We already make small motors and moulded parts for other people's aircraft, and I want one of our own: a ready-to-fly 75 mm whoop, a palm-size quadcopter with guarded propellers that beginners fly round the living room through video goggles. Plan on 50,000 a year. It should retail near 100 euros, so aim for 40 euros ex works without the battery. We run presses, moulding, lathes, mills, coil winding and a print room. Suppliers nearby do castings, forgings, extrusions, rubber, wire forms, heat treatment, grinding, plating and circuit boards. Use our own lines where it pays.

75 mm class means 70 to 80 mm between diagonally opposite motor axes. Keep it within 105 x 120 mm in plan, 50 mm tall with the aerial, and 50 g ready to fly. Full thrust should be at least twice the flying weight. It must take the single-cell 3.8 V, 450 mAh packs our customers own: 58 x 18 x 6.2 mm, 13 g, leads out of one end, PH 2.0 plug. Pilots change packs by hand, without tools. Budget 27 W average draw and 0.06 hours (3.6 minutes) of lively flying per pack. Motors should last 300 packs; people are tired of binning them.

It will hit walls, chairs and ankles, so the guards must meet a wall before the blades do. It has to survive a 10 N knock straight on the lens, and a 40 g jolt on the pack, downward or forward. Use is indoors and dry. Video goes out in analogue at 5.8 GHz and 25 mW, because that needs no licence and suits the goggles people have; control is on 2.4 GHz.

## Design

**1. What the brief means in newtons and watts**

- Twice the 50 g limit is 100 g of thrust, or 25 g a rotor. I design for 27 g (0.265 N), and load each motor mount with 0.4 N, half as much again.
- The pack holds 0.45 Ah x 3.8 V = 1.71 Wh. At 27 W that is 3.8 minutes to empty, so there is no power to waste.
- At 40 g a 13 g pack pulls with 0.013 x 9.81 x 40 = 5.1 N.
- 300 packs of 3.6 minutes are 18 hours of running.

**2. Large propellers, and a layout to suit**

Ideal power for a given thrust falls as diameter grows. A 31 mm propeller would need about 29% more than a 40 mm one, and cut the flight to about 3 minutes. So the propellers are 40 mm, in guard rings 42 mm inside and 48 mm outside.

The motors stand 46 mm apart across and 60 mm apart fore and aft, 75.6 mm on the diagonal. A square of the same diagonal has sides of 53.5 mm. With 22.4 mm kept clear round each motor axis, it leaves 8.7 mm between the rings for the board. Two 5.5 mm motor sockets with a mounting post between them need about 16 mm. The stretched layout gives that at the waist.

**3. Motors under the spokes, pack under everything**

- *Propellers above the spokes:* the spokes would stand in the fast wash. Hung below, the propellers meet air that is still speeding up past the spokes, and the main board can share their level. I hang them.
- *Pack place:* left and right propellers are only 6 mm apart, so an 18 mm pack cannot lie lengthwise at their level, and crossways at the waist it would take the board's place. On top it would compete with the camera. Underneath it is easy to reach, but it covers about 5% of each disc, and the aircraft lands on it.

**4. A motor that lasts 18 hours**

Small brushed motors are cheaper, but at this load their brushes wear out in a few hours. I choose brushless outrunners, built on our own lines. All four are alike; only the propellers are handed.

- *Needed:* at 27 g the air passes the disc at √(0.265 / (2 x 1.2 x 0.00126)) = 9.4 m/s, which is 2.5 W ideal. At an assumed 45% efficiency and 29,000 rpm, that is 5.5 W and 1.8 mN m.
- *Given:* 15,000 rpm per volt means 0.64 mN m per ampere, so 1.9 mN m at 3 A and 2.5 at 4 A for seconds. There is no reducer. The margin at 3 A is thin, and iron losses and bearing drag still come off it. A bench test must show 27 g at 3 A; failing that, the stator needs the thinner strip described below.
- *Bearings:* two 1 x 3 x 1 ball bearings, centres 5.9 mm apart. The propeller's hub is a cup over the bell, which brings the middle of the blades within about 1.5 mm of the lower bearing's centre. Thrust goes from the bell's nose into that bearing's inner ring. A washer and clip hold the rotor when it hangs.
- *Stator:* nine teeth, twelve magnets, 0.15 mm air gap. The cost aim picks ordinary 0.35 mm electrical strip, seven sheets to a stack. Strip of 0.15 mm would need sixteen, though its eddy losses would be over five times lower.

**5. One moulding that takes the crashes**

A cut plate with four separate guards means more pieces, screws and labour. At 50,000 a year, one polypropylene moulding pays for its tool. To hold the cost, the tool opens straight, without slides.

- The rings are hollow from below, with 0.8 mm walls.
- The spokes are 1.5 mm wide and 1.7 mm deep. Even if one took a motor's 0.4 N alone, it would see 0.4 x 17.5 = 7 N mm on about 0.6 mm³, or 12 MPa; polypropylene yields at about 25. That is thrust alone. Crash loads have yet to be worked out, and wall and drop tests must show that the rings survive and don't flex into the blades, 1 mm away.
- Two rails carry each motor's leads to the waist. The plug drops through a slot into its socket.

**6. Camera behind a hood**

The camera looks up 20 degrees, so that it sees ahead when the aircraft leans into forward flight. A clamp screwed on from below presses its board, through foam, against seats in the hood. The transmitter rides behind it on a pin header. An upright aerial from the same foot would reach 57 mm, so it leans back and ends at 45 mm.

**7. A gyro kept from the motors' buzz**

The main board sits on four silicone dampers in a 25.5 mm square pattern, turned 45 degrees to fit the waist. It carries processor, gyro, receiver and four 3 A speed controllers. A 15 A fuse protects the motor supply. No cable crosses a moving joint.

**8. Holding the pack without tools**

A moulded cradle screws to the same four posts and closes the dampers from below. A moulded shell, 1 mm thick and about 1 g, lies under the pack and hooks round its ends. Two rubber bands on open hooks draw both up with an estimated 7 N, against a jolt of 0.014 x 9.81 x 40 = 5.5 N. Rubber slackens with age, so the pull has to be measured on used bands, to set when they are replaced. The front stop takes the forward jolt: even at its tip, 5.5 N x 5 mm on a 10 x 1.2 mm root is about 11 MPa, and the 1.1 mm plate behind it sees about 15, both below the yield of about 25.

**9. How the pieces are made**

- *Moulded polypropylene:* frame, cradle, pack shell, camera clamp, lens cap. Rings, lips and cheeks have draft.
- *Moulded nylon:* propellers, because they must stay pressed on a shaft without cracking. Blades are 0.8 mm at the root and 0.6 at the tip, so that they fill.
- *Stamped:* laminations, bonded into stacks.
- *Turned and milled aluminium:* motor bases and bell caps, for true bearing seats and shaft holes.
- *Turned steel tube:* flux rings, nickel plated.
- *Headed, grooved, hardened and ground:* shafts, one diameter from end to end.
- *Pressed silicone:* dampers.
- *From suppliers:* populated boards, bearings, magnets, wire, clips, screws, plugs, camera, aerial, foam, labels and bands.

**10. Order of assembly**

1. Bond, coat and wind each stator; press the bearings into the base and bond the stator on.
2. Join cap, flux ring and magnets. Slide in the shaft, fit washer and clip, and press on the bell against a 0.08 mm feeler.
3. Weld a warning label of polypropylene film on each side of the frame's waist with a heated stamp, as glue doesn't hold there. Hang the motors, with three screws each from above.
4. Fit camera and transmitter from below, screw on the clamp, and press the aerial's cable into its fork.
5. Pull the dampers into the board, plug in motors and video, and push the board onto its posts.
6. Test the turning senses. Press on the propellers with each shaft's end supported through the motor plate.
7. Screw on the cradle, add its pads, then pack, shell and bands. Plug in the pack and cap the lens.

For service, take out the pack and its pads, which cover two of the cradle's four screws. With the cradle off, the board comes down with its plugs. A propeller comes off with a two-pronged puller, which bears on the bell through holes in the hub; its motor is then three screws and a plug.

**11. Check against the brief**

- *75 mm class:* met, 75.6 mm against 70 to 80.
- *Plan and height:* met, 94 x 108 mm of the 105 x 120 allowed, and 45 mm of 50 with the aerial.
- *Mass under 50 g:* estimated 43 g (30 g and the pack); to be weighed.
- *Thrust twice the weight:* estimated 108 / 43 = 2.5; to be tested.
- *0.06 hours at 27 W:* to be tested. It leaves only 5% of the charge, and at 7 A a pack gives less than its rated energy. If the time falls short, the average draw must come down, first by stators of 0.15 mm strip.
- *Customers' packs, changed by hand:* missed for now. The packs fit and change without tools, but the PH plug is the weak spot: it is rated for 2 A and carries about 7 A on average and 12 A at full load. It will warm and wear, so the lead's socket is a spare part. A thermistor there must make the main board force a landing before the plug can burn a finger or melt; its limit has to be found on worn plugs, and flights may end early. Its wire has to be worked out too: it must bend at every change of pack, take none of the pull, and keep clear of the rear propellers.
- *300 packs:* to be tested.
- *Guards meet a wall first:* met; the blade tips turn 4 mm inside the rings' outer edge. From below they are open, and the tips' trailing edges hang about half a millimetre under the rings. A finger can reach the blades there, so a label on each side of the waist says DISARM, and the manual tells beginners to do so before they pick the aircraft up. The free deck there takes a label of 14 x 3.4 mm, enough for capitals 2 mm high.
- *10 N on the lens, 40 g on the pack:* to be tested as whole assemblies. A pierced pouch can catch fire, and the bands alone would leave most of the pack's underside bare in a hard landing, so the shell covers it. Drop tests must show whether 1 mm is thick enough; 7 g are still free. But the shell hangs in the bands: at 3 g it would raise the downward jolt to 0.016 x 9.81 x 40 = 6.3 N against their 7 N, so it may weigh no more.
- *25 mW video, 2.4 GHz control:* both radios have their boards and aerials, but nothing sets the 25 mW yet. The transmitter board's specification must do so; radio output to be tested on first boards.
- *40 euros:* not costed. The slide-free frame tool, four like motors and standard strip serve it.

One more thing to watch: at nose and tail the blades pass just under 1 mm below the spokes, so the flex of frame and blades at full thrust needs a test.

The model does not yet have the thermistor at the plug.

design.py (build123d, millimetres) builds the pieces and their assembly, and ends with product, the parts list, where each made piece names the folder of its shop programs. Its other words: bodies: what moves as one, the first standing still; joins: how the copies of a body hold; joints: a tree, each at 0 in the pose drawn; loose: taken away before the rest moves; flexible: thin and springy; cables: drawn only; order: each copy with the way it comes from, and how far; show: about six seconds of the product at work; in_place: wound, tied or threaded where it sits; yearly: how many are made in a year; spec: the ratings, loads, sizes and flows of such a product; drives: what moves each axis; balances: it walks, flies, swims or balances. Part 1 of 2:

FILE: design.py
"""75 mm brushless pusher whoop: one-piece frame, four hanging outrunners, camera, boards and cell."""
from functools import cache
from math import atan2, cos, degrees, hypot, radians, sin, sqrt, tan

from build123d import *


# ---- Layout: stretched X, nose toward -y. Corners in the order of the motors 1 to 4.
MOTOR_X, MOTOR_Y = 23, 30
CORNERS = [(-1, 1), (-1, -1), (1, -1), (1, 1)]  # rear right, front right, front left, rear left
MOTORS = [(sx * MOTOR_X, sy * MOTOR_Y) for sx, sy in CORNERS]
PROP_ANGLES = [26, 75, 35, 70]
DRAFT = 1.3

# ---- Frame: guard rings and arched deck
WALL = 0.8
RING_ID, RING_OD = 42, 48
RING_Z = 15  # underside of the rings
DECK_Z = 22  # crest of the deck
ARCH_R, CROWN_R = 330, 1400  # the deck's curve fore and aft, and across
EDGE_R, LIP_R = 1.7, 1.0  # outer edge, and intake lip of the bores
WAIST_R, NOTCH_R = 9, 12  # blends between the rings: at the sides, at nose and tail
EYE_FROM, EYE_TO, EYE_W, EYE_R = 37.4, 43.6, 7.2, 0.6  # triangular eyes at nose and tail

# ---- Frame: motor plates, spokes and lead rails. Angles run from the fore-and-aft line toward the outside, that of the rails toward the middle.
MOUNT_PCD, MOUNT_ANGLE = 6.6, 15  # 3 x M1.4 on 6.6, the 08xx motor pattern
MOUNT_Z, PLATE_T = 23, 1.4
PLATE_LOBE, PLATE_EDGE_R, PLATE_RIM = 3.1, 0.7, 0.4
RECESS_LOBE = 1.8
POCKET_LOBE, SKIRT_H = 1.85, 1.7  # pocket for the motor's base
SCREW_CLEAR, SHAFT_CLEAR = 1.6, 3
SPOKE_ANGLES = [53, 98, 293, 344]
SPOKE_W, SPOKE_H, SPOKE_R = 1.5, 1.7, 0.5
SPOKE_BLEND = [(4.2, 1.8), (5.3, 0.7), (6.5, 0.2), (8.5, 0), (13, 0), (17.5, 0), (19.5, 0.1), (21, 0.7), (22.6, 1.8)]  # radius, extra width toward plate and ring
DOME_R, DOME_Z = 58, 24.5  # the spokes lie on a sphere that leans with the deck
RAIL_ANGLE, RAIL_GAP, RAIL_T = 10.3, 3.9, 0.9
RAIL_END = 29.2  # motor axis to the channel's round end
RAIL_TOP = [(4, 24.4), (17, 23.6), (32, 22.7)]
RAIL_FALL = 0.1  # slope of the rails' underside
CROSSBAR_AT, CROSSBAR_W, CROSSBAR_H = 14.3, 1.1, 0.9
LEAD_SLOT, LEAD_SLOT_W, LEAD_NOTCH = (22, 28.3), 3.8, 3.1  # the motor's plug passes the slot
LEAD_ARCH, LEAD_BEND = 7, 2.4  # the leads' slack stands in an arch over each plug
WAIST_RIB, WAIST_RIB_T = [(12, 26.6), (14.6, 23.7), (17, 22.75)], 1.5  # x, z of its crest, from the hump's flank to where the rails meet
LABEL_X, LABEL_W, LABEL_L, LABEL_T = 23.7, 3.4, 14, 0.1  # on the waist's free deck, between the rails and the outer edge

# ---- Frame: camera hump, and the tail behind it. Rows: y, foot, flare, shoulder x, shoulder z, crest z, rounding of the shoulder.
HUMP = (
    (-28, 1.5, 0.1, 1.2, 20.3, 20.4, 0.4),
    (-25, 2.1, 0.1, 1.6, 21.3, 21.4, 0.6),
    (-22, 3.1, 0.1, 2.3, 22.5, 22.6, 0.9),
    (-19, 4.7, 0.1, 3.6, 24.2, 24.4, 1.3),
    (-16, 6.9, 0.1, 5.4, 26.5, 26.7, 1.8),
    (-13, 9.7, 0.4, 7.1, 29.6, 30.0, 2.3),
    (-10, 11.9, 1.6, 8.1, 32.8, 33.5, 2.8),
    (-7, 12.4, 3.2, 8.7, 35.3, 36.2, 3.2),
    (-4, 12.4, 3.6, 9.0, 36.4, 37.6, 3.4),
    (-1, 12.4, 3.6, 9.3, 36.1, 37.4, 3.2),
    (2, 12.4, 3.6, 9.6, 35.2, 36.1, 2.4),
    (5, 12.4, 3.2, 9.8, 34.2, 34.6, 1.5),
    (8, 12.4, 2.4, 10.0, 33.1, 33.2, 0.9),
    (11, 12.4, 1.6, 10.2, 31.9, 32.0, 0.7),
)
TAIL = (
    (5, 11.7, 0.6, 11.0, 25.7, 26.5, 1.8),
    (8, 11.7, 0.6, 10.9, 25.7, 26.5, 1.8),
    (11, 11.0, 0.4, 10.2, 25.6, 26.3, 1.8),
    (14, 8.7, 0.1, 8.1, 25.1, 25.7, 1.6),
    (17, 6.1, 0.1, 5.6, 24.1, 24.6, 1.3),
    (20, 4.1, 0.1, 3.6, 22.9, 23.2, 1.0),
    (23, 2.7, 0.1, 2.2, 21.7, 21.8, 0.7),
    (26, 1.8, 0.1, 1.3, 20.5, 20.6, 0.4),
)
HUMP_BACK, HUMP_BACK_LEAN = 8.3, 5  # open back
FORK_Y, FORK_W, FORK_T, FORK_GAP = 8.7, 2.9, 1, 1.1  # a fork on the tail pinches the aerial's cable and relieves its solder joint
FORK_FOOT, FORK_FLOOR, FORK_TOP = 26.1, 26.8, 29.2
LENS_HOLE_FRONT, LENS_HOLE_BACK = (-16, 6.4, 4.2), (-3.7, 5.4, 5.4)  # y, half width, corner radius

# ---- Frame: posts for the main board (25.5 x 25.5 pattern, set as a diamond) and the camera clamp
BOARD_PITCH = 25.5
POST_R = BOARD_PITCH / sqrt(2)
POSTS = [(POST_R, 0), (0, POST_R), (-POST_R, 0), (0, -POST_R)]
BOSS_D, POST_D, PILOT_D, PILOT_DEPTH = 3.6, 2.9, 1.1, 4.8
POST_Z, SHOULDER_Z = 13.3, 17.2
SHOULDER_D = 4.9  # backs the damper's whole flange, and is wider than the board's hole; flats leave room for the motor sockets
CLAMP_SCREWS = [(-9.4, -1), (9.4, -1)]
CLAMP_BOSS_D, CLAMP_Z = 3, 22.8

# ---- Camera: x across, y up its board, z along the lens, from the front of its board
CAMERA_TILT = 20
CAMERA = Plane(origin=(0, -6.3, 30), x_dir=(1, 0, 0), z_dir=(0, -cos(radians(CAMERA_TILT)), sin(radians(CAMERA_TILT))))
CAM_W, CAM_UP, CAM_DOWN, CAM_T, CAM_CORNER = 14, 6, 7, 0.8, 2.2
SEAT_X, SEAT_Z, SEAT_FROM, SEAT_TO = 6, 29, -9, -1.4  # the board's seats in the hump
LENS_BLOCK, LENS_BLOCK_H = 8.6, 3.2
CAM_CHIP, CAM_CHIPS = (1, 0.5, 0.4), [(-4.1, 4.9), (4.1, 4.9)]  # small parts beside the header's solder joints
LENS_NECK_D, LENS_D, LENS_FROM, LENS_TO = 8, 9.8, 6, 10.2  # M8 lens
CAP_D, CAP_H, CAP_WALL = 11.6, 4.5, 0.8
CAP_RIM_W, CAP_RIM_H = 0.7, 0.2
CAP_BORE, CAP_GRIP, CAP_FREE = 10, 9.7, 1.5  # three flats grip the lens; they end short of the closed end, so that the wall springs

# ---- Camera clamp
CLAMP_T, CLAMP_X, CLAMP_EAR_D = 1.4, 6, 3.8
CLAMP_FRONT, CLAMP_BACK, CLAMP_REACH, CLAMP_LIP = -10.4, 0.9, 1.5, 1.3
PAD_W, PAD_L, PAD_T, PAD_FITTED = 1, 6, 1, 0.65  # foam behind the camera's board, squeezed by a third

# ---- Video transmitter behind the camera. Its own x runs against the camera's.
HEADER_PITCH, HEADER_Y, HEADER_H, HEADER_HOLE = 1.27, 5, 2.5, 0.65
HEADER_PINS = [((k - 1.5) * HEADER_PITCH, HEADER_Y) for k in range(4)]
VTX_W, VTX_UP, VTX_DOWN, VTX_T = 11.6, 6.2, 9, 0.8
VTX = Plane(CAMERA.origin - CAMERA.z_dir * (CAM_T + HEADER_H), x_dir=(-1, 0, 0), z_dir=-CAMERA.z_dir)
HARNESS_PADS, WIRE_HOLE = [((k - 2) * 1.5, -7.7) for k in range(5)], 0.6
AERIAL_Y = 2.9

# ---- Video aerial: a sleeve dipole for 5.8 GHz on 1.13 mm coaxial cable
COAX_D, COAX_RUN, COAX_BEND, AERIAL_RISE = 1.13, 10.5, 3.5, 35
SLEEVE = [(1.3, 2.2), (1.4, 4.4), (1.55, 4.8), (1.4, 5.2), (1.4, 5.8), (1.9, 7), (1.9, 16), (1.3, 17.4), (1.3, 20.2)]  # radius, distance from the bend
BRASS_R, BRASS_FROM, BRASS_TO = 1.5, 7, 16
WHIP_D, WHIP_END = 0.9, 29

# ---- Motor 08025: z from the mounting face toward the propeller
BASE_LOBE, BASE_T, MOUNT_THREAD, MOUNT_PITCH = 1.7, 1.6, 1.4, 0.3
COLLAR_D, TUBE_D, TUBE_BORE, TUBE_TOP = 4.6, 3.8, 2.5, 6.9
TUBE_FLAT = 1.8  # lines up the laminations, and clocks the stator to the leads' way out
BEARING_BORE, BEARING_D, BEARING_W, BALL_PCD, BALL_D = 1, 3, 1, 2, 0.6  # bearing 681; bore and outside are 0 to 0.008 under size
SHAFT_D = BEARING_BORE - 0.01  # ground smooth from end to end; it slides through both bearings
BEARING_SEAT = BEARING_D - 0.01  # N7: 0.002 to 0.01 tight
STATOR_Z, STATOR_D, YOKE_D = 3.5, 8, 4.9
LAM_T, LAMINATIONS = 0.35, 7
STACK = LAM_T * LAMINATIONS
TEETH, TOOTH_W, SHOE_T, SLOT_OPENING = 9, 0.8, 0.4, 0.6
INSULATION_T = 0.08  # epoxy in the slots and on both ends of the stack
COIL_T, COIL_END, LEAD_Z, LEAD_PITCH, LEAD_D = 0.4, 0.5, 1.1, 0.75, 0.65
BELL_D, FLUX_ID, FLUX_FROM, FLUX_TO = 10.5, 9.7, 2.4, 7.8
MAGNETS, MAGNET_ARC, MAGNET_Z, MAGNET_H, AIR_GAP = 12, 23, 3.1, 3.3, 0.15
COMB_ID, COMB_SLOT, COMB_H = 8.6, 2, 0.5  # the cap's rim is a comb: each magnet stands in a slot of it
COMB_FLOOR = MAGNET_Z + MAGNET_H
COMB_END = COMB_FLOOR - COMB_H
NOSE_D, CAP_UNDER, CAP_TOP, SEAT_D, BELL_TOP, LEAD_IN = 1.6, 7.1, 8.6, 2.6, 8.9, 0.1
VENTS, VENT_D, VENT_PCD = 6, 2, 6.2
SHAFT_FROM, SHAFT_TO, SHAFT_POINT = -1.1, 12.9, 0.12
WASHER_D, WASHER_T, CLIP_D = 2.2, 0.3, 2.25
END_FLOAT, CLIP_T, CLIP_MOUTH = 0.08, 0.2, 0.58  # the float is set with a feeler under the clip, as the bell is pressed on last
GROOVE_D = 0.8  # square groove for an E-clip DIN 6799 0.8
GROOVE_W = 0.4
GROOVE_FROM = -WASHER_T - END_FLOAT - CLIP_T
GROOVE_TO = GROOVE_FROM + GROOVE_W
PRESS, BOND = 0.015, 0.03  # interference of a press fit, play of a bonded seat; both on the diameter
SCREW_L, SCREW_HEAD_D, SCREW_HEAD_H = 3, 2.5, 0.5  # JCIS 10-70 pan head, type 2
SHRINK_FROM, SHRINK_TO = 6, 11.5  # heat-shrink sleeve on the leads

# ---- Propeller: z up, from its seat on the bell. Rows: x, leading and trailing edge (y, z)
PROP_D, BLADES = 40, 4
HUB_D, HUB_WALL, HUB_RIM, HUB_NOSE, HUB_BOSS_D = 13, 0.7, 3.7, -4, 3
HUB_NOSE_D, HUB_NOSE_T, HUB_SHOULDER = 6.8, 0.9, -1.2
HUB_VENT_D, HUB_VENT_PCD = 2.2, 7  # the motor's air passes here, and a puller's two prongs reach the bell, so that clip and bearings carry no pull
PROP_BORE, PROP_GRIP, PROP_GRIP_L = 1.02, 0.96, 3.5  # the mouth guides; the rest of the bore holds the smooth shaft, also when the nylon has swollen and settled
BLADE = [
    (5.2, (2.4, 2.9), (-2.4, -0.4), 0.8),
    (8.2, (3.4, 3.0), (-3.3, -0.9), 0.7),
    (11.2, (4.0, 2.9), (-3.9, -1.0), 0.65),
    (14.2, (3.9, 2.7), (-4.1, -0.7), 0.6),
    (17.2, (3.1, 2.3), (-3.9, -0.1), 0.6),
    (20.2, (1.1, 1.9), (-2.8, 0.7), 0.6),
]
BLADE_CAMBER, BLADE_CREST = 0.05, 0.45  # height and place of the camber, in chords
BLADE_LEAD, BLADE_TRAIL = 0.9, 0.5  # the leading edge as a share of the thickness; the thinnest trailing edge that fills

# ---- Main board with its dampers and sockets
BOARD_Z, BOARD_T = 14.5, 1
BOARD_X, BOARD_Y, BOARD_CLEAR, BOARD_CORNER = 26.4, 21.4, 22.4, 1.5
DAMPER_D, DAMPER_NECK, DAMPER_BORE, DAMPER_SQUEEZE = 4.9, 3.9, 2.65, 0.2  # squeeze at each end
SOCKET_AT = 25.1  # from the motor's axis: in line with the lead slot, so that the plug goes in from above
MOTOR_PINS, VIDEO_PINS = (3, 1.25, 3.2, 0.45), (5, 1.0, 2.9, 0)  # PicoBlade 53047 and JST SH BM05B: count, pitch, width, pins off the body's middle
VIDEO_SOCKET = (0, 9.5)
SOCKET_H, SOCKET_WALL, SOCKET_FLOOR, PLUG_TOP, PIN_HOLE = 4.2, 0.4, 1.2, 5.2, 0.5
SUPPLY_PADS, SUPPLY_HOLE, SUPPLY_LEAD_D = [(-4.3, 13.3), (4.3, 13.3)], 1.3, 1.5  # minus, plus; 22 AWG in silicone
RADIO_PAD, RADIO_WIRE_D = (3.4, -14.6), 0.54
RADIO_WAY = [(*RADIO_PAD, -0.2), (*RADIO_PAD, 7.5), (3, -19, 5.2), (0, -25, 3.5), (0, -35.5, 3)]  # a quarter wave at 2.4 GHz
BUZZER, BUZZER_W, BUZZER_H = (-23.5, 0), 4, 2

# ---- Battery, cradle and bands
CELL_W, CELL_H, CELL_L, CELL_R, CELL_Y, CELL_Z = 18, 6.2, 58, 1.5, -1, 2.2
PH_W, PH_H, PH_L, PH_Z, PH_PITCH = 4.6, 3.5, 6.85, 4.6, 2  # JST PHR-2
CELL_LEAD, LEAD_RUN_Z, LEAD_LOOP_Z = 5, 12.6, 14
CELL_PAD_W, CELL_PAD_L, CELL_PAD_T, CELL_PAD_Y = 11, 13, 1.5, 15  # foam between cell and cradle, over the front and the rear screw
PAD_POCKET, PAD_NIP = 0.5, 0.1  # depth of a pad's pocket; its walls squeeze the foam by so much on each side
CRADLE_Z, CRADLE_T, CRADLE_HALF = CELL_Z + CELL_H + CELL_PAD_T - PAD_POCKET, 1.1, 17
ARM_ROOT, WINDOW_W, WINDOW_L, EAR_D, HEAD_ROOM = 6, 9, 13, 4.8, 3.1
EAR_T = 1.5  # the web under a post shears at about 240 N
LIP_L, LIP_H, LIP_T, LIP_PLAY = 9, 4, 0.9, 0.3
STOP_W, STOP_T, STOP_R, STOP_FRONT, STOP_REAR = 10, 1.2, 0.6, 5, 3.5  # end stops; the cell rides in over the lower, rear one, and its leads pass under that
HOOK_Y, HOOK_W, HOOK_L, HOOK_HEAD_W, HOOK_HEAD_T = 12, 4, 1.5, 6.6, 1.2
GUIDE_FROM, GUIDE_TO, GUIDE_TOP = 25, 27, 14.2  # a fork that keeps the supply leads out of the rear propellers
BAND_D = 1.25  # a 1.5 cord as stretched
SHELL_T, SHELL_W, SHELL_LIP = 1, 17, 1.3  # the lips at its ends stay below the front stop and the cell's leads
TAPPING_D, TAPPING_L = 1.4, 5

ON_FLOOR = (Align.CENTER, Align.CENTER, Align.MIN)
HANGING = (Align.CENTER, Align.CENTER, Align.MAX)


def polar(radius, angle):
    return radius * cos(radians(angle)), radius * sin(radians(angle))


def turned(points):
    """A body of revolution about z from its half section [(r, z), ...]."""
    with BuildPart() as body:
        with BuildSketch(Plane.XZ):
            Polygon(*points, align=None)
        revolve(axis=Axis.Z)
    return body.part


def drafted(sketch, z0, z1, angle=DRAFT):
    """The sketch at z0, drawn out to z1; it narrows on the way by the angle."""
    with BuildPart() as body:
        extrude(Pos(0, 0, z0) * sketch, z1 - z0, dir=(0, 0, 1))
        sides = [f for f in body.faces() if abs(f.normal_at().Z) < 0.5]
        draft(sides, Plane((0, 0, z0), z_dir=(0, 0, z1 - z0)), angle)
    return body.part


def channel_place(sx, sy):
    """On the motor's axis, x along the rails."""
    heading = degrees(atan2(-sy * cos(radians(RAIL_ANGLE)), -sx * sin(radians(RAIL_ANGLE))))
    return Pos(sx * MOTOR_X, sy * MOTOR_Y) * Rot(0, 0, heading)


MOTOR_SOCKETS = [channel_place(sx, sy) * Pos(SOCKET_AT, 0) * Rot(0, 0, 90 - 90 * sx * sy) for sx, sy in CORNERS]  # pins toward the outside


def three_lobes(radius):
    """Rounded triangle about the three motor screws, one lobe on +x."""
    with BuildSketch() as outline:
        RegularPolygon(MOUNT_PCD / 2, 3)
        offset(amount=radius)
    return outline.sketch


# ======================================================================== frame
def deck_plan(inset):
    """Outline of the four rings with the blends between them."""
    r, waist, notch = RING_OD / 2 - inset, WAIST_R + inset, NOTCH_R + inset
    motor = Vector(MOTOR_X, MOTOR_Y)
    to_waist = Vector(sqrt((r + waist) ** 2 - MOTOR_Y ** 2), -MOTOR_Y)
    to_notch = Vector(-MOTOR_X, sqrt((r + notch) ** 2 - MOTOR_X ** 2))
    a, b = motor + to_waist.normalized() * r, motor + to_notch.normalized() * r
    with BuildSketch() as plan:
        with BuildLine():
            for sx, sy in CORNERS:
                ThreePointArc(*[(sx * p.X, sy * p.Y) for p in (a, motor + Vector(polar(r, 45)), b)])
            for s in (-1, 1):
                ThreePointArc((s * a.X, a.Y), (s * (MOTOR_X + to_waist.X - waist), 0), (s * a.X, -a.Y))
                ThreePointArc((b.X, s * b.Y), (0, s * (MOTOR_Y + to_notch.Y - notch)), (-b.X, s * b.Y))
        make_face()
    return plan.sketch


def deck_z(x, y):
    return DECK_Z - x * x / (2 * CROWN_R) - y * y / (2 * ARCH_R)


def arch(inset):
    """All that lies under the deck's curved top."""
    with BuildPart() as body:
        for x in (-60, 0, 60):
            with BuildSketch(Plane.YZ.offset(x)):
                with BuildLine():
                    end = deck_z(x, 60) - inset
                    Bezier((-60, end), (0, 2 * (deck_z(x, 0) - inset) - end), (60, end))
                    Polyline((60, end), (60, 0), (-60, 0), (-60, end))
                make_face()
        loft()
    return body.part


@cache
def deck(inset=0.0):
    """Rings and deck as one solid; with an inset, the room under their skin."""
    r, lean = RING_ID / 2 + inset, 10 * tan(radians(DRAFT))
    with BuildPart() as body:
        add(drafted(deck_plan(inset), RING_Z, DECK_Z + 1))
        add(arch(inset), mode=Mode.INTERSECT)
        with Locations(*[(x, y, RING_Z) for x, y in MOTORS]):
            Cone(r, r + lean if inset else r - lean, 10, rotation=(0, 0, 20), align=ON_FLOOR, mode=Mode.SUBTRACT)
        top = body.faces().sort_by(Axis.Z)[-1]
        fillet(top.outer_wire().edges(), EDGE_R - inset)
        if not inset:
            top = body.faces().sort_by(Axis.Z)[-1]
            fillet([e for wire in top.inner_wires() for e in wire.edges()], LIP_R)
    return body.part


def eye(grow=0.0):
    with BuildSketch() as outline:
        Polygon((0, EYE_FROM), (EYE_W / 2, EYE_TO), (-EYE_W / 2, EYE_TO), align=None)
        fillet(outline.vertices(), EYE_R)
        if grow:  # its wall, which runs on into the strut behind it
            offset(amount=grow)
            with Locations((0, EYE_TO + 1)):
                Rectangle(EYE_W - 2, 3)
    return outline.sketch


def control_net(rows):
    """Control points of one half of a fairing, a row for each section."""
    net = []
    for y, foot, flare, x, z, crest, rounding in rows:
        base = deck_z(0, y) - 1.3
        knee, shoulder, crown = Vector(foot, y, base + min(2, (z - base) / 4)), Vector(x, y, z), Vector(0.3 * x, y, crest)
        net.append([Vector(foot + flare, y, base), knee, shoulder + (knee - shoulder).normalized() * rounding, shoulder,
                    shoulder + (crown - shoulder).normalized() * min(rounding, 0.4 * x), crown])
    return net


@cache
def fairing(rows, inset=0.0):
    """The hump before the back plane or the tail behind it; with an inset, the room inside."""
    net, sections = control_net(rows), []
    for i, row in enumerate(net):
        if inset and row[0].X < 3:  # the tips are solid
            continue
        half = []
        for j, p in enumerate(row):
            along = net[min(i + 1, len(net) - 1)][j] - net[max(i - 1, 0)][j]
            across = (row[j + 1] if j + 1 < len(row) else Vector(-p.X, p.Y, p.Z)) - row[max(j - 1, 1)] if j else row[2] - row[1]
            normal = along.cross(across).normalized()
            half.append(p - Vector(normal.X, 0, normal.Z) * (inset / (1 - normal.Y ** 2)))
        if inset:
            half[0] = Vector(half[1].X + 0.3 * (row[0].X - row[1].X), half[0].Y, row[0].Z - inset)
        points = half + [Vector(-p.X, p.Y, p.Z) for p in reversed(half)]
        skin = Edge.make_bspline(points, [0, 0, 0, *range(10), 9, 9, 9], 3)
        sections.append(Face(Wire([skin, Edge.make_line(points[-1], points[0])])))
    with BuildPart() as body:
        loft(sections)
        split(bisect_by=Plane((0, HUMP_BACK, DECK_Z), z_dir=(0, 1, tan(radians(HUMP_BACK_LEAN)))), keep=Keep.TOP if rows == TAIL else Keep.BOTTOM)
    return body.part


def lens_hole():
    with BuildSketch() as outline:
        (y0, w0, r0), (y1, w1, r1) = LENS_HOLE_FRONT, LENS_HOLE_BACK
        Polygon((-w0, y0), (w0, y0), (w1, y1), (-w1, y1), align=None)
        fillet(outline.vertices().group_by(Axis.Y)[0], r0)
        fillet(outline.vertices().group_by(Axis.Y)[-1], r1)
    return drafted(outline.sketch, DECK_Z + 1, DECK_Z + 18, -DRAFT)


def dome_centre():
    """Centre of the sphere on which the spokes of the rear left ring lie."""
    dx, dy = -DOME_R * MOTOR_X / CROWN_R, -DOME_R * MOTOR_Y / ARCH_R
    return Vector(MOTOR_X + dx, MOTOR_Y + dy, DOME_Z - sqrt(DOME_R ** 2 - dx * dx - dy * dy))


def spoke(angle):
    """A rib with a rounded back that widens into the motor plate and into the ring."""
    way, motor, centre = Vector(polar(1, 90 - angle)), Vector(MOTOR_X, MOTOR_Y), dome_centre()
    with BuildPart() as body:
        for r, extra in SPOKE_BLEND:
            at = motor + way * r
            top, bottom = (centre.Z + sqrt(radius ** 2 - (at.X - centre.X) ** 2 - (at.Y - centre.Y) ** 2) for radius in (DOME_R, DOME_R - SPOKE_H))
            with BuildSketch(Plane(at, x_dir=way.cross(Vector(0, 0, -1)), z_dir=way)) as section:
                with Locations((0, (top + bottom) / 2)):
                    Trapezoid(SPOKE_W + extra, top - bottom, 90 - 2 * DRAFT)
                fillet(section.vertices().group_by(Axis.Y)[-1], SPOKE_R + extra / 3)
        loft()
    return body.part


PLATE = Location((MOTOR_X, MOTOR_Y, 0), (0, 0, 90 - MOUNT_ANGLE))  # rear left; x toward the first screw
RAILS = Location((MOTOR_X, MOTOR_Y, 0), (0, 0, -90 - RAIL_ANGLE))  # x along the channel


def rail_floor(s):
    return MOUNT_Z - SKIRT_H - RAIL_FALL * (s - PLATE_LOBE)


def rails():
    """Two rails that close in a U on the deck, and the crossbar that carries the leads."""
    with BuildSketch() as outer:
        with Locations(((RAIL_END + 2 * RAIL_T) / 2, 0)):
            SlotOverall(RAIL_END + 2 * RAIL_T, RAIL_GAP + 2 * RAIL_T)
    with BuildSketch() as channel:
        with Locations((RAIL_END / 2, 0)):
            SlotOverall(RAIL_END, RAIL_GAP)
    first, last = RAIL_TOP[0][0], RAIL_TOP[-1][0]
    with BuildPart() as body:
        add(drafted(outer.sketch, rail_floor(last) - 1, MOUNT_Z + 2, DRAFT))
        add(drafted(channel.sketch, rail_floor(last) - 1, MOUNT_Z + 2, -DRAFT), mode=Mode.SUBTRACT)
        with BuildSketch(Plane.XZ):
            with Locations((CROSSBAR_AT, rail_floor(CROSSBAR_AT))):
                Rectangle(CROSSBAR_W, 2 * CROSSBAR_H)
        extrude(amount=(RAIL_GAP + RAIL_T) / 2, both=True)
        with BuildSketch(Plane.XZ):
            with BuildLine():
                ThreePointArc(*RAIL_TOP)
                Polyline(RAIL_TOP[-1], (last, rail_floor(last)), (first, rail_floor(first)), RAIL_TOP[0])
            make_face()
        extrude(amount=RAIL_GAP, both=True, mode=Mode.INTERSECT)
    return RAILS * body.part


def four(shape):
    """The rear left one, and its three mirrored twins."""
    pair = [shape, shape.mirror(Plane.YZ)]
    return pair + [s.mirror(Plane.XZ) for s in pair]


def spider():
    """Motor plate, four spokes and rails of the rear left ring."""
    top = MOUNT_Z + PLATE_T
    with BuildPart() as plate:
        extrude(Pos(0, 0, MOUNT_Z - SKIRT_H) * three_lobes(PLATE_LOBE), SKIRT_H + PLATE_T + PLATE_RIM, dir=(0, 0, 1))
        fillet(plate.edges().group_by(Axis.Z)[-1], PLATE_EDGE_R)
    with BuildPart() as body:
        add(PLATE * plate.part)
        add([spoke(angle) for angle in SPOKE_ANGLES] + [rails()])
        add(PLATE * drafted(three_lobes(RECESS_LOBE), top, top + 1, -25), mode=Mode.SUBTRACT)
        add(PLATE * drafted(three_lobes(POCKET_LOBE), MOUNT_Z, MOUNT_Z - 3, -DRAFT), mode=Mode.SUBTRACT)
        with Locations(RAILS * Pos(PLATE_LOBE + 1, 0, MOUNT_Z)):
            Box(4, LEAD_NOTCH, 3, align=HANGING, mode=Mode.SUBTRACT)  # way out for the leads
        with Locations(PLATE * Pos(0, 0, MOUNT_Z)):
            Cylinder(SHAFT_CLEAR / 2, 6, mode=Mode.SUBTRACT)
            with PolarLocations(MOUNT_PCD / 2, 3):
                Cylinder(SCREW_CLEAR / 2, 6, mode=Mode.SUBTRACT)
        split(bisect_by=Plane((0, 0, 0), z_dir=(0, 1, 0)))
    return body.part


def camera_board_outline(play=0.0):
    w, up, c = CAM_W / 2 + play, CAM_UP + play, CAM_CORNER
    with BuildSketch() as outline:
        Polygon((-w - 4 * play, -CAM_DOWN), (w + 4 * play, -CAM_DOWN), (w, up - c), (w - c, up), (c - w, up), (-w, up - c), align=None)
    return outline.sketch


def shoulder(grow=0.0):
    """Section of the boss over a damper."""
    with BuildSketch() as section:
        Circle(SHOULDER_D / 2 + grow)
        Rectangle(2 * SHOULDER_D, BOSS_D + 2 * grow, mode=Mode.INTERSECT)
    return section.sketch


def hump_fittings():
    """Inside the fairings: the roots of two posts, two bosses for the clamp, two seats for the camera's board."""
    with BuildPart() as body:
        with Locations(POSTS[1], POSTS[3]):
            add(drafted(shoulder(0.14), DECK_Z - 1.3, DECK_Z + 7, -DRAFT), rotation=(0, 0, 90))
        for x, y in CLAMP_SCREWS:
            with BuildSketch(mode=Mode.PRIVATE) as boss:
                with Locations((x * 1.25, y)):
                    SlotCenterToCenter(abs(x) / 2, CLAMP_BOSS_D)
            add(drafted(boss.sketch, CLAMP_Z, DECK_Z + 17, -DRAFT))
        for side in (-1, 1):
            with BuildSketch(mode=Mode.PRIVATE) as seat:
                with Locations((side * (SEAT_X + 3.2), (SEAT_FROM + SEAT_TO) / 2)):
                    Rectangle(6, SEAT_TO - SEAT_FROM)
            add(drafted(seat.sketch, SEAT_Z, DECK_Z + 17, -DRAFT))
        with BuildPart(mode=Mode.SUBTRACT):
            extrude(CAMERA * camera_board_outline(0.06), 8, dir=-CAMERA.z_dir)
        add(fairing(HUMP, WALL / 2) + fairing(TAIL, WALL / 2), mode=Mode.INTERSECT)
    return body.part


def post(x, y):
    """A boss under the deck, and the post with its lead-in on which a damper sits."""
    pin = POST_D / 2
    with BuildPart() as body:
        add(turned([(0, POST_Z), (pin - 0.15, POST_Z), (pin - 0.05, POST_Z + 0.3), (pin, SHOULDER_Z), (0, SHOULDER_Z)]))
        add(drafted(shoulder(), SHOULDER_Z, deck_z(x, y) - WALL / 2, -DRAFT))
    return Pos(x, y) * Rot(0, 0, degrees(atan2(y, x))) * body.part


def waist_rib():
    (x0, z0), _, (x1, _) = WAIST_RIB
    foot = DECK_Z - WALL
    with BuildPart() as rib:
        with BuildSketch(Plane.YZ.offset(x0)) as section:
            with Locations((0, (foot + z0) / 2)):
                Trapezoid(WAIST_RIB_T, z0 - foot, 90 - DRAFT)
        extrude(amount=x1 - x0)
        with BuildSketch(Plane.XZ):
            with BuildLine():
                ThreePointArc(*WAIST_RIB)
                Polyline(WAIST_RIB[-1], (x1, foot), (x0, foot), WAIST_RIB[0])
            make_face()
        extrude(amount=WAIST_RIB_T, both=True, mode=Mode.INTERSECT)
        fillet(rib.edges().filter_by(lambda e: e.geom_type != GeomType.LINE), WAIST_RIB_T / 3)
    return rib.part


def aerial_fork():
    gap = FORK_GAP / 2
    with BuildSketch() as plan:
        with Locations((0, FORK_Y)):
            RectangleRounded(FORK_W, FORK_T, 0.2)
    with BuildPart() as fork:
        add(drafted(plan.sketch, FORK_FOOT, FORK_TOP))
        with BuildSketch(Plane.XZ) as slot:
            side = [(gap, FORK_FLOOR), (gap, FORK_TOP - 0.5), (gap + 0.3, FORK_TOP)]
            Polygon(*side, *[(-x, z) for x, z in reversed(side)], align=None)
            fillet(slot.vertices().group_by(Axis.Y)[0], gap - 0.1)
        extrude(amount=2 * FORK_Y, both=True, mode=Mode.SUBTRACT)
    return fork.part


def make_warning_label():
    """On the deck at the waist, and curved with it."""
    with BuildPart() as label:
        with BuildSketch(Plane.XY.offset(DECK_Z - 1)):
            with Locations((LABEL_X, 0)):
                RectangleRounded(LABEL_W, LABEL_L, 0.5)
        extrude(amount=2)
        add(arch(-LABEL_T), mode=Mode.INTERSECT)
        add(arch(0), mode=Mode.SUBTRACT)
    return label.part


@cache
def make_frame():
    with BuildPart() as room:
        add(deck(WALL))
        for turn in (0, 180):
            add(Rot(0, 0, turn) * drafted(eye(WALL), RING_Z - 1, DECK_Z, -DRAFT), mode=Mode.SUBTRACT)
        add([fairing(HUMP, WALL), fairing(TAIL, WALL)])
    with BuildSketch() as slot:
        with Locations((sum(LEAD_SLOT) / 2, 0)):
            RectangleRounded(LEAD_SLOT[1] - LEAD_SLOT[0], LEAD_SLOT_W + 0.2, 0.5)
        with Locations((RAIL_END / 2, 0)):
            SlotOverall(RAIL_END - RAIL_GAP + LEAD_SLOT_W, LEAD_SLOT_W, mode=Mode.INTERSECT)
    with BuildPart() as frame:
        add([deck(), fairing(HUMP), fairing(TAIL)])
        add(four(spider()))
        add([Rot(0, 0, turn) * waist_rib() for turn in (0, 180)])
        add(room.part, mode=Mode.SUBTRACT)
        eyes = [Rot(0, 0, turn) * drafted(eye(), RING_Z - 1, DECK_Z, DRAFT) for turn in (0, 180)]
        add(eyes + four(RAILS * drafted(slot.sketch, DECK_Z - 1.5, DECK_Z + 0.5, DRAFT)), mode=Mode.SUBTRACT)
        add(hump_fittings())
        add(lens_hole(), mode=Mode.SUBTRACT)
        add([post(x, y) for x, y in POSTS] + [aerial_fork()])
        with Locations(*[(*p, POST_Z) for p in POSTS], *[(*p, CLAMP_Z) for p in CLAMP_SCREWS]):
            Cylinder(PILOT_D / 2, PILOT_DEPTH, align=ON_FLOOR, mode=Mode.SUBTRACT)
    return frame.part


# ======================================================================== motor
def make_motor_base():
    tube, seat = TUBE_D / 2, BEARING_SEAT / 2
    with BuildPart() as base:
        extrude(three_lobes(BASE_LOBE), BASE_T, dir=(0, 0, 1))
        add(turned([(0, BASE_T), (COLLAR_D / 2, BASE_T), (COLLAR_D / 2, STATOR_Z), (tube, STATOR_Z), (tube, TUBE_TOP - 0.1), (tube - 0.1, TUBE_TOP), (0, TUBE_TOP)]))
        add(turned([(0, 0), (seat + 0.08, 0), (seat, 0.08), (seat, BEARING_W), (TUBE_BORE / 2, BEARING_W), (TUBE_BORE / 2, TUBE_TOP - BEARING_W),
                    (seat, TUBE_TOP - BEARING_W), (seat, TUBE_TOP - 0.08), (seat + 0.08, TUBE_TOP), (0, TUBE_TOP)]), mode=Mode.SUBTRACT)
        with PolarLocations(MOUNT_PCD / 2, 3):
            Cylinder(MOUNT_THREAD / 2, BASE_T, align=ON_FLOOR, mode=Mode.SUBTRACT)
        with Locations((-TUBE_FLAT - 0.5, 0, STATOR_Z)):
            Box(1, TUBE_D, TUBE_TOP, align=ON_FLOOR, mode=Mode.SUBTRACT)
    return base.part


def stator_slot(coat):
    """One slot between two teeth, about +x, inside a coat of that thickness."""
    with BuildSketch() as slot:
        Circle(STATOR_D / 2 - SHOE_T - coat)
        Circle(YOKE_D / 2 + coat, mode=Mode.SUBTRACT)
        apex = (TOOTH_W / 2 + coat) / sin(radians(180 / TEETH))
        Polygon((apex, 0), *[Vector(apex, 0) + Vector(polar(STATOR_D, side * 180 / TEETH)) for side in (-1, 1)], align=None, mode=Mode.INTERSECT)
        fillet(slot.vertices(), LAM_T / 2 - coat)
        with Locations((STATOR_D / 2, 0)):
            Rectangle(4 * SHOE_T, SLOT_OPENING - 2 * coat)
    return slot.sketch


def stator_star(outside, coat=0.0):
    with BuildSketch() as star:
        Circle(outside / 2)
        with PolarLocations(0, TEETH):
            add(stator_slot(coat), mode=Mode.SUBTRACT)
    return star.sketch


def make_lamination():
    with BuildSketch() as bore:
        Circle((TUBE_D + BOND) / 2)
        with Locations((-TUBE_FLAT - BOND / 2 - 0.5, 0)):
            Rectangle(1, TUBE_D, mode=Mode.SUBTRACT)
    with BuildPart() as lamination:
        with BuildSketch():
            add(stator_star(STATOR_D))
            add(bore.sketch, mode=Mode.SUBTRACT)
        extrude(amount=LAM_T)
    return lamination.part


def make_stator_insulation():
    """The fused coat under the winding; the poles' faces, the bore and the seat on the collar stay bare."""
    with BuildPart() as coat:
        with BuildSketch(Plane.XY.offset(STATOR_Z - INSULATION_T)):
            add(stator_star(STATOR_D - 0.1, INSULATION_T))
            Circle(COLLAR_D / 2 + 0.05, mode=Mode.SUBTRACT)
        extrude(amount=STACK + 2 * INSULATION_T)
        extrude(Pos(0, 0, STATOR_Z) * stator_star(STATOR_D), STACK, dir=(0, 0, 1), mode=Mode.SUBTRACT)
    return coat.part


def make_winding():
    """Nine coils, the ring of their cross-overs, and the three phase ends."""
    wide, high, inner = TOOTH_W + 2 * INSULATION_T, STACK + 2 * INSULATION_T, YOKE_D / 2 + INSULATION_T + 0.05
    with BuildPart() as coil:
        with BuildSketch(Plane.YZ.offset(inner)):
            with Locations((0, STATOR_Z + STACK / 2)):
                RectangleRounded(wide + 2 * COIL_T, high + 2 * COIL_END, COIL_END)
                Rectangle(wide, high, mode=Mode.SUBTRACT)
        extrude(amount=STATOR_D / 2)
        Cylinder(STATOR_D / 2 - SHOE_T - INSULATION_T - 0.03, 2 * TUBE_TOP, rotation=(0, 0, 180), mode=Mode.INTERSECT)
    with BuildPart() as end:
        with BuildLine(Plane.XZ) as path:
            FilletPolyline((-2.7, 2.75), (-3.8, 2.3), (-4.1, LEAD_Z), (-5, LEAD_Z), radius=0.4)
        with BuildSketch(Plane(path.wire() @ 0, z_dir=path.wire() % 0)):
            Circle(0.25)
        sweep()
    with BuildPart() as winding:
        with PolarLocations(0, TEETH, start_angle=180 / TEETH):
            add(coil.part)
        add(turned([(inner - 0.15, 2.5), (inner + 0.6, 2.5), (inner + 0.6, STATOR_Z - 0.4), (inner - 0.15, STATOR_Z - 0.4)]))
        with GridLocations(0, LEAD_PITCH, 1, 3):
            add(end.part)
    return winding.part


def make_bearing_inner():
    with BuildPart() as ring:
        Cylinder(0.85, BEARING_W, align=ON_FLOOR)
        Hole(BEARING_BORE / 2)
        with Locations((0, 0, BEARING_W / 2)):
            Torus(BALL_PCD / 2, BALL_D / 2 + 0.01, mode=Mode.SUBTRACT)
    return ring.part


def make_bearing_outer():
    """With its balls, as the ring that they sweep."""
    r, w = BEARING_D / 2, BEARING_W
    with BuildPart() as ring:
        add(turned([(1.15, 0), (r - 0.06, 0), (r, 0.06), (r, w - 0.06), (r - 0.06, w), (1.15, w)]))
        with Locations((0, 0, w / 2)):
            Torus(BALL_PCD / 2, BALL_D / 2)
    return ring.part


def bell_cap_section():
    """The outside, from the comb's end to the propeller's seat."""
    spigot, r = (FLUX_ID - BOND) / 2, BELL_D / 2
    return [(spigot - 0.1, COMB_END), (spigot, COMB_END + 0.15), (spigot, FLUX_TO), (r, FLUX_TO),
            (r, CAP_TOP - 0.2), (r - 0.2, CAP_TOP), (SEAT_D / 2 + 0.3, CAP_TOP), (SEAT_D / 2, BELL_TOP)]


def make_bell_cap():
    hole, nose, comb = (SHAFT_D - PRESS) / 2, NOSE_D / 2, COMB_ID / 2
    with BuildPart() as cap:
        add(turned([(hole, TUBE_TOP + LEAD_IN), (hole + LEAD_IN, TUBE_TOP), (nose, TUBE_TOP), (nose, CAP_UNDER), (comb, CAP_UNDER), (comb, COMB_END),
                    *bell_cap_section(), (hole, BELL_TOP)]))
        with Locations((0, 0, COMB_FLOOR)), PolarLocations(comb, MAGNETS):
            Box(2, COMB_SLOT, 2 * COMB_H, align=HANGING, mode=Mode.SUBTRACT)
        with PolarLocations(VENT_PCD / 2, VENTS):
            Cylinder(VENT_D / 2, 2 * SHAFT_TO, mode=Mode.SUBTRACT)
    return cap.part


def make_flux_ring():
    with BuildPart() as ring:
        with BuildSketch(Plane.XY.offset(FLUX_FROM)):
            Circle(BELL_D / 2)
            Circle(FLUX_ID / 2, mode=Mode.SUBTRACT)
        extrude(amount=FLUX_TO - FLUX_FROM)
    return ring.part


def make_magnet():
    inner, outer = STATOR_D / 2 + AIR_GAP, (FLUX_ID - BOND) / 2
    with BuildPart() as magnet:
        with BuildSketch(Plane.XZ):
            with Locations(((inner + outer) / 2, MAGNET_Z + MAGNET_H / 2)):
                Rectangle(outer - inner, MAGNET_H)
        revolve(axis=Axis.Z, revolution_arc=MAGNET_ARC)
    return magnet.part


def make_shaft():
    r, g, c = SHAFT_D / 2, GROOVE_D / 2, SHAFT_POINT
    return turned([(0, SHAFT_FROM), (r - c, SHAFT_FROM), (r, SHAFT_FROM + c), (r, GROOVE_FROM), (g, GROOVE_FROM), (g, GROOVE_TO), (r, GROOVE_TO),
                   (r, SHAFT_TO - 2 * c), (r - c, SHAFT_TO), (0, SHAFT_TO)])


def make_washer():
    with BuildPart() as washer:
        Cylinder(WASHER_D / 2, WASHER_T, align=HANGING)
        Hole(BEARING_BORE / 2 + 0.02)
    return washer.part


def make_clip():
    with BuildPart() as clip:
        with BuildSketch():
            Circle(CLIP_D / 2)
            Circle(GROOVE_D / 2, mode=Mode.SUBTRACT)
            half = CLIP_MOUTH / 2
            Polygon((0, -half), (0.5, -half), (1.2, -0.7), (1.2, 0.7), (0.5, half), (0, half), align=None, mode=Mode.SUBTRACT)
        extrude(amount=CLIP_T)
    return clip.part


def cross_screw(d, length, head_d, head_h, point):
    with BuildPart() as screw:
        Cylinder(head_d / 2, head_h, align=ON_FLOOR)
        fillet(screw.edges().group_by(Axis.Z)[-1], head_h / 2)
        add(turned([(0, 0), (0, -length), (d / 2 - point / 2, -length), (d / 2, point - length), (d / 2, 0)]))
        with BuildSketch(Plane.XY.offset(head_h)):
            Rectangle(head_d * 0.6, 0.3)
            Rectangle(0.3, head_d * 0.6)
        extrude(amount=-head_h * 0.7, mode=Mode.SUBTRACT)
    return screw.part


def make_motor_screw():
    return cross_screw(MOUNT_THREAD, SCREW_L, SCREW_HEAD_D, SCREW_HEAD_H, 0.2)


def make_tapping_screw():
    return cross_screw(TAPPING_D, TAPPING_L, 2.7, 1.1, 1)


def make_lead_sleeve():
    with BuildPart() as sleeve:
        with BuildSketch(Plane.YZ.offset(SHRINK_FROM)):
            SlotCenterToCenter(2 * LEAD_PITCH, LEAD_D + 0.6)
            SlotCenterToCenter(2 * LEAD_PITCH, LEAD_D + 0.05, mode=Mode.SUBTRACT)
        extrude(amount=SHRINK_TO - SHRINK_FROM)
    return sleeve.part


# ======================================================================== propellers
def blade_line(row, hand):
    """Leading edge, crest of the camber and trailing edge of one section; hand 1 turns anticlockwise."""
    x, (y0, z0), (y1, z1), _ = row
    lead, trail = Vector(x, hand * y0, z0), Vector(x, hand * y1, z1)
    return lead, lead + (trail - lead) * BLADE_CREST + Vector(0, 0, BLADE_CAMBER * (trail - lead).length), trail


def blade(hand):
    """A cambered aerofoil with a round nose, thinning toward its trailing edge and its tip."""
    sections = []
    for row in BLADE:
        points, along, thick = blade_line(row, hand), [0, BLADE_CREST, 1], (BLADE_LEAD * row[-1], row[-1], BLADE_TRAIL)
        camber = Edge.make_spline(list(points), parameters=along)
        halves = [Vector(0, 0, t / 2 / abs((camber % u).Y)) for t, u in zip(thick, along)]
        skins = [Edge.make_spline([point + half * s for point, half in zip(points, halves)], parameters=along) for s in (1, -1)]
        ends = [Edge.make_three_point_arc(points[k] + halves[k] * s, points[k] - Vector(0, hand * s * 0.45 * thick[k], 0), points[k] - halves[k] * s) for k, s in ((2, 1), (0, -1))]
        sections.append(Face(Wire([skins[0], ends[0], skins[1], ends[1]])))
    with BuildPart() as body:
        loft(sections)
        Cylinder(PROP_D / 2, 4 * HUB_RIM, rotation=(0, 0, 180), mode=Mode.INTERSECT)
    return body.part


def hub_room():
    """The cup that reaches over the bell, round the boss that grips the shaft."""
    r, boss, floor = HUB_D / 2 - HUB_WALL, HUB_BOSS_D / 2, HUB_NOSE + HUB_NOSE_T
    return turned([(0, HUB_RIM + 1), (r + 0.12, HUB_RIM + 1), (r, HUB_SHOULDER + 0.9), (r - 0.3, HUB_SHOULDER + 0.1), (HUB_NOSE_D / 2 - 0.1, floor), (boss + 0.05, floor), (boss, 0), (0, 0)])


def propeller(hand):
    r = HUB_D / 2
    with BuildPart() as prop:
        with BuildSketch(Plane.XZ) as section:
            Polygon((0, HUB_NOSE), (HUB_NOSE_D / 2, HUB_NOSE), (r, HUB_SHOULDER), (r + 0.08, HUB_RIM), (0, HUB_RIM), align=None)
            fillet([v for v in section.vertices() if v.X > 1 and v.Y < 0], 1.8)
        revolve(axis=Axis.Z)
        add([Rot(0, 0, k * 360 / BLADES) * blade(hand) for k in range(BLADES)])
        add(hub_room(), mode=Mode.SUBTRACT)
        with PolarLocations(HUB_VENT_PCD / 2, BLADES, start_angle=180 / BLADES):
            Cylinder(HUB_VENT_D / 2, -2 * HUB_NOSE, mode=Mode.SUBTRACT)
        Hole(PROP_GRIP / 2)
        CounterSinkHole(PROP_BORE / 2, PROP_BORE / 2 + 0.15, -HUB_NOSE - PROP_GRIP_L, 60)
    return prop.part


def make_propeller_cw():
    return propeller(-1)


def make_propeller_ccw():
    return propeller(1)


# ======================================================================== camera, transmitter, aerial
def make_camera():
    with BuildPart() as camera:
        extrude(camera_board_outline(), CAM_T, dir=(0, 0, -1))
        with BuildSketch():
            RectangleRounded(LENS_BLOCK, LENS_BLOCK, 0.8)
        extrude(amount=LENS_BLOCK_H)
        add(turned([(0, LENS_BLOCK_H), (LENS_NECK_D / 2, LENS_BLOCK_H), (LENS_NECK_D / 2, LENS_FROM), (LENS_D / 2, LENS_FROM + 0.4), (LENS_D / 2, LENS_TO - 0.3),
                    (LENS_D / 2 - 0.3, LENS_TO), (3.6, LENS_TO), (2.5, LENS_TO - 0.6), (2.5, LENS_TO - 1.4), (0, LENS_TO - 1.4)]))
        with Locations(*HEADER_PINS):
            Cylinder(HEADER_HOLE / 2, CAM_T, align=HANGING, mode=Mode.SUBTRACT)
        with Locations(*CAM_CHIPS):
            Box(*CAM_CHIP, align=ON_FLOOR)
    return camera.part


def make_front_lens():
    with BuildPart() as lens:
        with BuildSketch(Plane.XZ):
            with BuildLine():
                Polyline((0, LENS_TO - 0.15), (0, LENS_TO - 1.4), (2.5, LENS_TO - 1.4), (2.5, LENS_TO - 0.6))
                TangentArc((0, LENS_TO - 0.15), (2.5, LENS_TO - 0.6), tangent=(1, 0))
            make_face()
        revolve(axis=Axis.Z)
    return lens.part


def make_lens_cap():
    depth, r, flat = CAP_H - CAP_WALL, CAP_BORE / 2, CAP_GRIP / 2
    with BuildPart() as cap:
        with Locations((0, 0, -depth)):
            Cone(CAP_D / 2 + 0.05, CAP_D / 2 - 0.03, CAP_H + CAP_RIM_H, align=ON_FLOOR)
        fillet(cap.edges().group_by(Axis.Z)[-1], 0.4)
        with Locations((0, 0, CAP_WALL)):
            Cone(CAP_D / 2 - CAP_RIM_W - CAP_RIM_H, CAP_D / 2 - CAP_RIM_W, CAP_RIM_H, align=ON_FLOOR, mode=Mode.SUBTRACT)
        with BuildPart(mode=Mode.SUBTRACT):
            with BuildSketch():
                Circle(r)
                RegularPolygon(flat, 3, major_radius=False, mode=Mode.INTERSECT)
            extrude(amount=-depth)
            add(turned([(0, 0), (r, 0), (r, 0.3 - CAP_FREE), (flat - 0.05, -CAP_FREE - 0.1), (0, -CAP_FREE - 0.1)]))  # a ramp, over which the cap strips off its core
            add(turned([(0, 1 - depth), (flat - 0.1, 1 - depth), (r + 0.1, -depth), (0, -depth)]))  # lead-in
            with BuildPart(mode=Mode.INTERSECT) as rounded:
                Cylinder(r + 0.15, depth, align=HANGING)
                fillet(rounded.edges().group_by(Axis.Z)[-1], 0.6)
    return cap.part


def make_pin_header():
    with BuildPart() as header:
        with Locations((0, HEADER_Y, -CAM_T)):
            Box(4 * HEADER_PITCH, 2, HEADER_H, align=HANGING)
        with Locations(*[(x, y, 0.5) for x, y in HEADER_PINS]):
            Cylinder(HEADER_HOLE / 2 - 0.03, CAM_T + HEADER_H + VTX_T + 1, align=HANGING)
    return header.part


def transmitter_outline():
    with BuildSketch() as outline:
        with Locations((0, (VTX_UP - VTX_DOWN) / 2)):
            RectangleRounded(VTX_W, VTX_UP + VTX_DOWN, 1)
    return outline.sketch


def make_transmitter_board():
    with BuildPart() as board:
        with BuildSketch():
            add(transmitter_outline())
            with Locations(*HEADER_PINS):
                Circle(HEADER_HOLE / 2, mode=Mode.SUBTRACT)
            with Locations(*HARNESS_PADS, (0, AERIAL_Y)):
                Circle(WIRE_HOLE / 2, mode=Mode.SUBTRACT)
        extrude(amount=VTX_T)
    return board.part


def dipole_axis():
    """From the coaxial cable's bend along the dipole; the cable leaves the board along z."""
    turn = radians(CAMERA_TILT + AERIAL_RISE)
    return Plane((0, 0, COAX_RUN), x_dir=(1, 0, 0), z_dir=(0, sin(turn), cos(turn)))


def dipole_body():
    """Cable, brass sleeve and cable again, as the heat-shrink tube covers them."""
    return [(COAX_D / 2, SLEEVE[0][1]), (COAX_D / 2, BRASS_FROM), (BRASS_R, BRASS_FROM), (BRASS_R, BRASS_TO), (COAX_D / 2, BRASS_TO), (COAX_D / 2, SLEEVE[-1][1])]


def make_aerial():
    axis, start = dipole_axis(), SLEEVE[0][1]
    with BuildPart() as aerial:
        with BuildLine():
            FilletPolyline((0, 0, 0), axis.origin, axis.origin + axis.z_dir * start, radius=COAX_BEND)
        with BuildSketch():
            Circle(COAX_D / 2)
        sweep()
        add(axis * turned([(0, start), *dipole_body(), (WHIP_D / 2, SLEEVE[-1][1]), (WHIP_D / 2, WHIP_END), (0, WHIP_END)]))
        Cylinder(WIRE_HOLE / 2 - 0.03, VTX_T + 0.2, align=HANGING)
    return aerial.part


def make_aerial_sleeve():
    return turned(SLEEVE + dipole_body()[::-1])


def on_camera(up, forward):
    """(y, z) of a point in the camera's plane of symmetry."""
    point = CAMERA.from_local_coords((0, up, forward))
    return point.Y, point.Z

def make_camera_pad():
    with BuildPart() as pad:
        Box(PAD_W, PAD_L, PAD_T, align=HANGING)
    return pad.part


def make_camera_clamp():
    """A ledge with a lip for the foot of the camera's board, and two cheeks that press it, through the foam, against lip and seats."""
    floor, ear_y = CLAMP_Z - CLAMP_T, CLAMP_SCREWS[0][1]
    heel, toe = on_camera(-CAM_DOWN, -CAM_T), on_camera(-CAM_DOWN, 0)
    root, tip = (on_camera(up, -CAM_T - PAD_FITTED) for up in (-CAM_DOWN, CLAMP_REACH))
    with BuildPart() as clamp:
        with BuildSketch(Plane.XY.offset(floor)) as plan:
            with Locations((0, (CLAMP_FRONT + CLAMP_BACK) / 2)):
                Rectangle(2 * (CLAMP_X + 2), CLAMP_BACK - CLAMP_FRONT)
            with Locations((0, ear_y - 0.1)):
                SlotCenterToCenter(2 * CLAMP_SCREWS[1][0], CLAMP_EAR_D - 0.1)
            with Locations((0, heel[0] + 0.3)):
                Rectangle(2 * CLAMP_X - 0.2, 2 * CAM_W, align=(Align.CENTER, Align.MIN), mode=Mode.SUBTRACT)
            fillet(plan.vertices().group_by(Axis.Y)[0], 1)
            with Locations(*CLAMP_SCREWS):
                Circle(SCREW_CLEAR / 2, mode=Mode.SUBTRACT)
        extrude(amount=CLAMP_T)
        with BuildSketch(Plane.YZ):
            Polygon((toe[0] - 1.1, CLAMP_Z), (heel[0] + 0.2, CLAMP_Z), (heel[0] + 0.2, heel[1]), heel, toe,
                    (toe[0] - 0.3, toe[1] + CLAMP_LIP), (toe[0] - 1, toe[1] + CLAMP_LIP), align=None)
        extrude(amount=CLAMP_X + 0.2, both=True)
        for side in (-1, 1):
            with BuildPart() as cheek:
                with BuildSketch(Plane.YZ):
                    Polygon((root[0], CLAMP_Z), (CLAMP_BACK - 0.5, CLAMP_Z), (tip[0] + 1, tip[1]), tip, root, align=None)
                extrude(amount=CAM_W, both=True)
                with BuildSketch(mode=Mode.PRIVATE) as wall:
                    with Locations((side * (CLAMP_X + 0.5), 0)):
                        Rectangle(1, 2 * CAM_W)
                add(drafted(wall.sketch, CLAMP_Z, tip[1] + 1, DRAFT), mode=Mode.INTERSECT)
    return clamp.part


# ======================================================================== main board and what sits on it
def pin_row(pins):
    count, pitch, _, aside = pins
    return [((k - (count - 1) / 2) * pitch, aside) for k in range(count)]


def board_outline():
    """A four-pointed star that keeps clear of the rings."""
    with BuildSketch() as outline:
        Rectangle(2 * BOARD_X, 2 * BOARD_Y)
        with Locations(*MOTORS):
            Circle(BOARD_CLEAR, mode=Mode.SUBTRACT)
        fillet(outline.vertices(), BOARD_CORNER)
    return outline.sketch


def make_main_board():
    with BuildPart() as board:
        with BuildSketch():
            add(board_outline())
            with Locations(*POSTS):
                Circle(DAMPER_NECK / 2, mode=Mode.SUBTRACT)
            with Locations(*MOTOR_SOCKETS), Locations(*pin_row(MOTOR_PINS)):
                Circle(PIN_HOLE / 2, mode=Mode.SUBTRACT)
            with Locations(*SUPPLY_PADS):
                Circle(SUPPLY_HOLE / 2, mode=Mode.SUBTRACT)
            with Locations(RADIO_PAD):
                Circle(WIRE_HOLE / 2, mode=Mode.SUBTRACT)
        extrude(amount=BOARD_T)
    return board.part


def make_damper():
    bore, neck, flange = DAMPER_BORE / 2, DAMPER_NECK / 2, DAMPER_D / 2
    low, high, top = BOARD_Z - POST_Z, BOARD_Z + BOARD_T - POST_Z, SHOULDER_Z - POST_Z
    foot, top = -DAMPER_SQUEEZE, top + DAMPER_SQUEEZE
    return turned([(bore, foot), (flange - 0.4, foot), (flange, foot + 0.5), (flange, low), (neck, low), (neck, high), (flange, high), (flange, top - 0.8), (flange - 0.5, top), (bore, top)])


def plug_body(pins):
    """A plug's section, with the rib that keys it."""
    length, width = pins[0] * pins[1] + 0.5, pins[2] - 2 * SOCKET_WALL - 0.4
    with BuildSketch() as section:
        Rectangle(length, width)
        with Locations((0, width / 2)):
            Rectangle(1, 0.6)
    return section.sketch


def socket(pins, legs):
    with BuildPart() as body:
        Box((pins[0] - 1) * pins[1] + 3, pins[2], SOCKET_H, align=ON_FLOOR)
        extrude(Pos(0, 0, SOCKET_FLOOR) * plug_body(pins), SOCKET_H, dir=(0, 0, 1), mode=Mode.SUBTRACT)
        with Locations(*pin_row(pins)):
            Cylinder(0.16, SOCKET_H - 0.8, align=ON_FLOOR)
            if legs:
                Cylinder(PIN_HOLE / 2 - 0.03, legs, align=HANGING)
    return body.part


def plug(pins):
    with BuildPart() as body:
        extrude(Pos(0, 0, SOCKET_FLOOR) * plug_body(pins), PLUG_TOP - SOCKET_FLOOR, dir=(0, 0, 1))
        with Locations((0, 0, PLUG_TOP)):
            Box((pins[0] - 1) * pins[1] + 3, pins[2], 0.7, align=HANGING)
        with Locations(*pin_row(pins)):
            Cylinder(0.16, SOCKET_H - 0.6, align=ON_FLOOR, mode=Mode.SUBTRACT)
    return body.part


def make_motor_socket():
    return socket(MOTOR_PINS, BOARD_T + 0.4)


def make_motor_plug():
    return plug(MOTOR_PINS)


def make_video_socket():
    return socket(VIDEO_PINS, 0)


def make_video_plug():
    return plug(VIDEO_PINS)


def make_buzzer():
    with BuildPart() as buzzer:
        Box(BUZZER_W, BUZZER_W, BUZZER_H, align=ON_FLOOR)
        chamfer(buzzer.edges().filter_by(Axis.Z), 0.4)
        with Locations((0, 0, BUZZER_H)):
            Hole(0.4, 0.8)
    return buzzer.part


def make_receiver_aerial():
    """Up from its hole, past the front post and into the hollow between the front rings; z = 0 is the board's underside."""
    with BuildPart() as wire:
        with BuildLine():
            FilletPolyline(*RADIO_WAY, radius=1.7)
        with BuildSketch(Plane(RADIO_WAY[0])):
            Circle(RADIO_WIRE_D / 2)
        sweep()
    return wire.part


# ======================================================================== battery, cradle, bands
def pad_outline(grow=0.0):
    with BuildSketch() as outline:
        RectangleRounded(CELL_PAD_W + 2 * grow, CELL_PAD_L + 2 * grow, 1.5 + grow)
    return outline.sketch
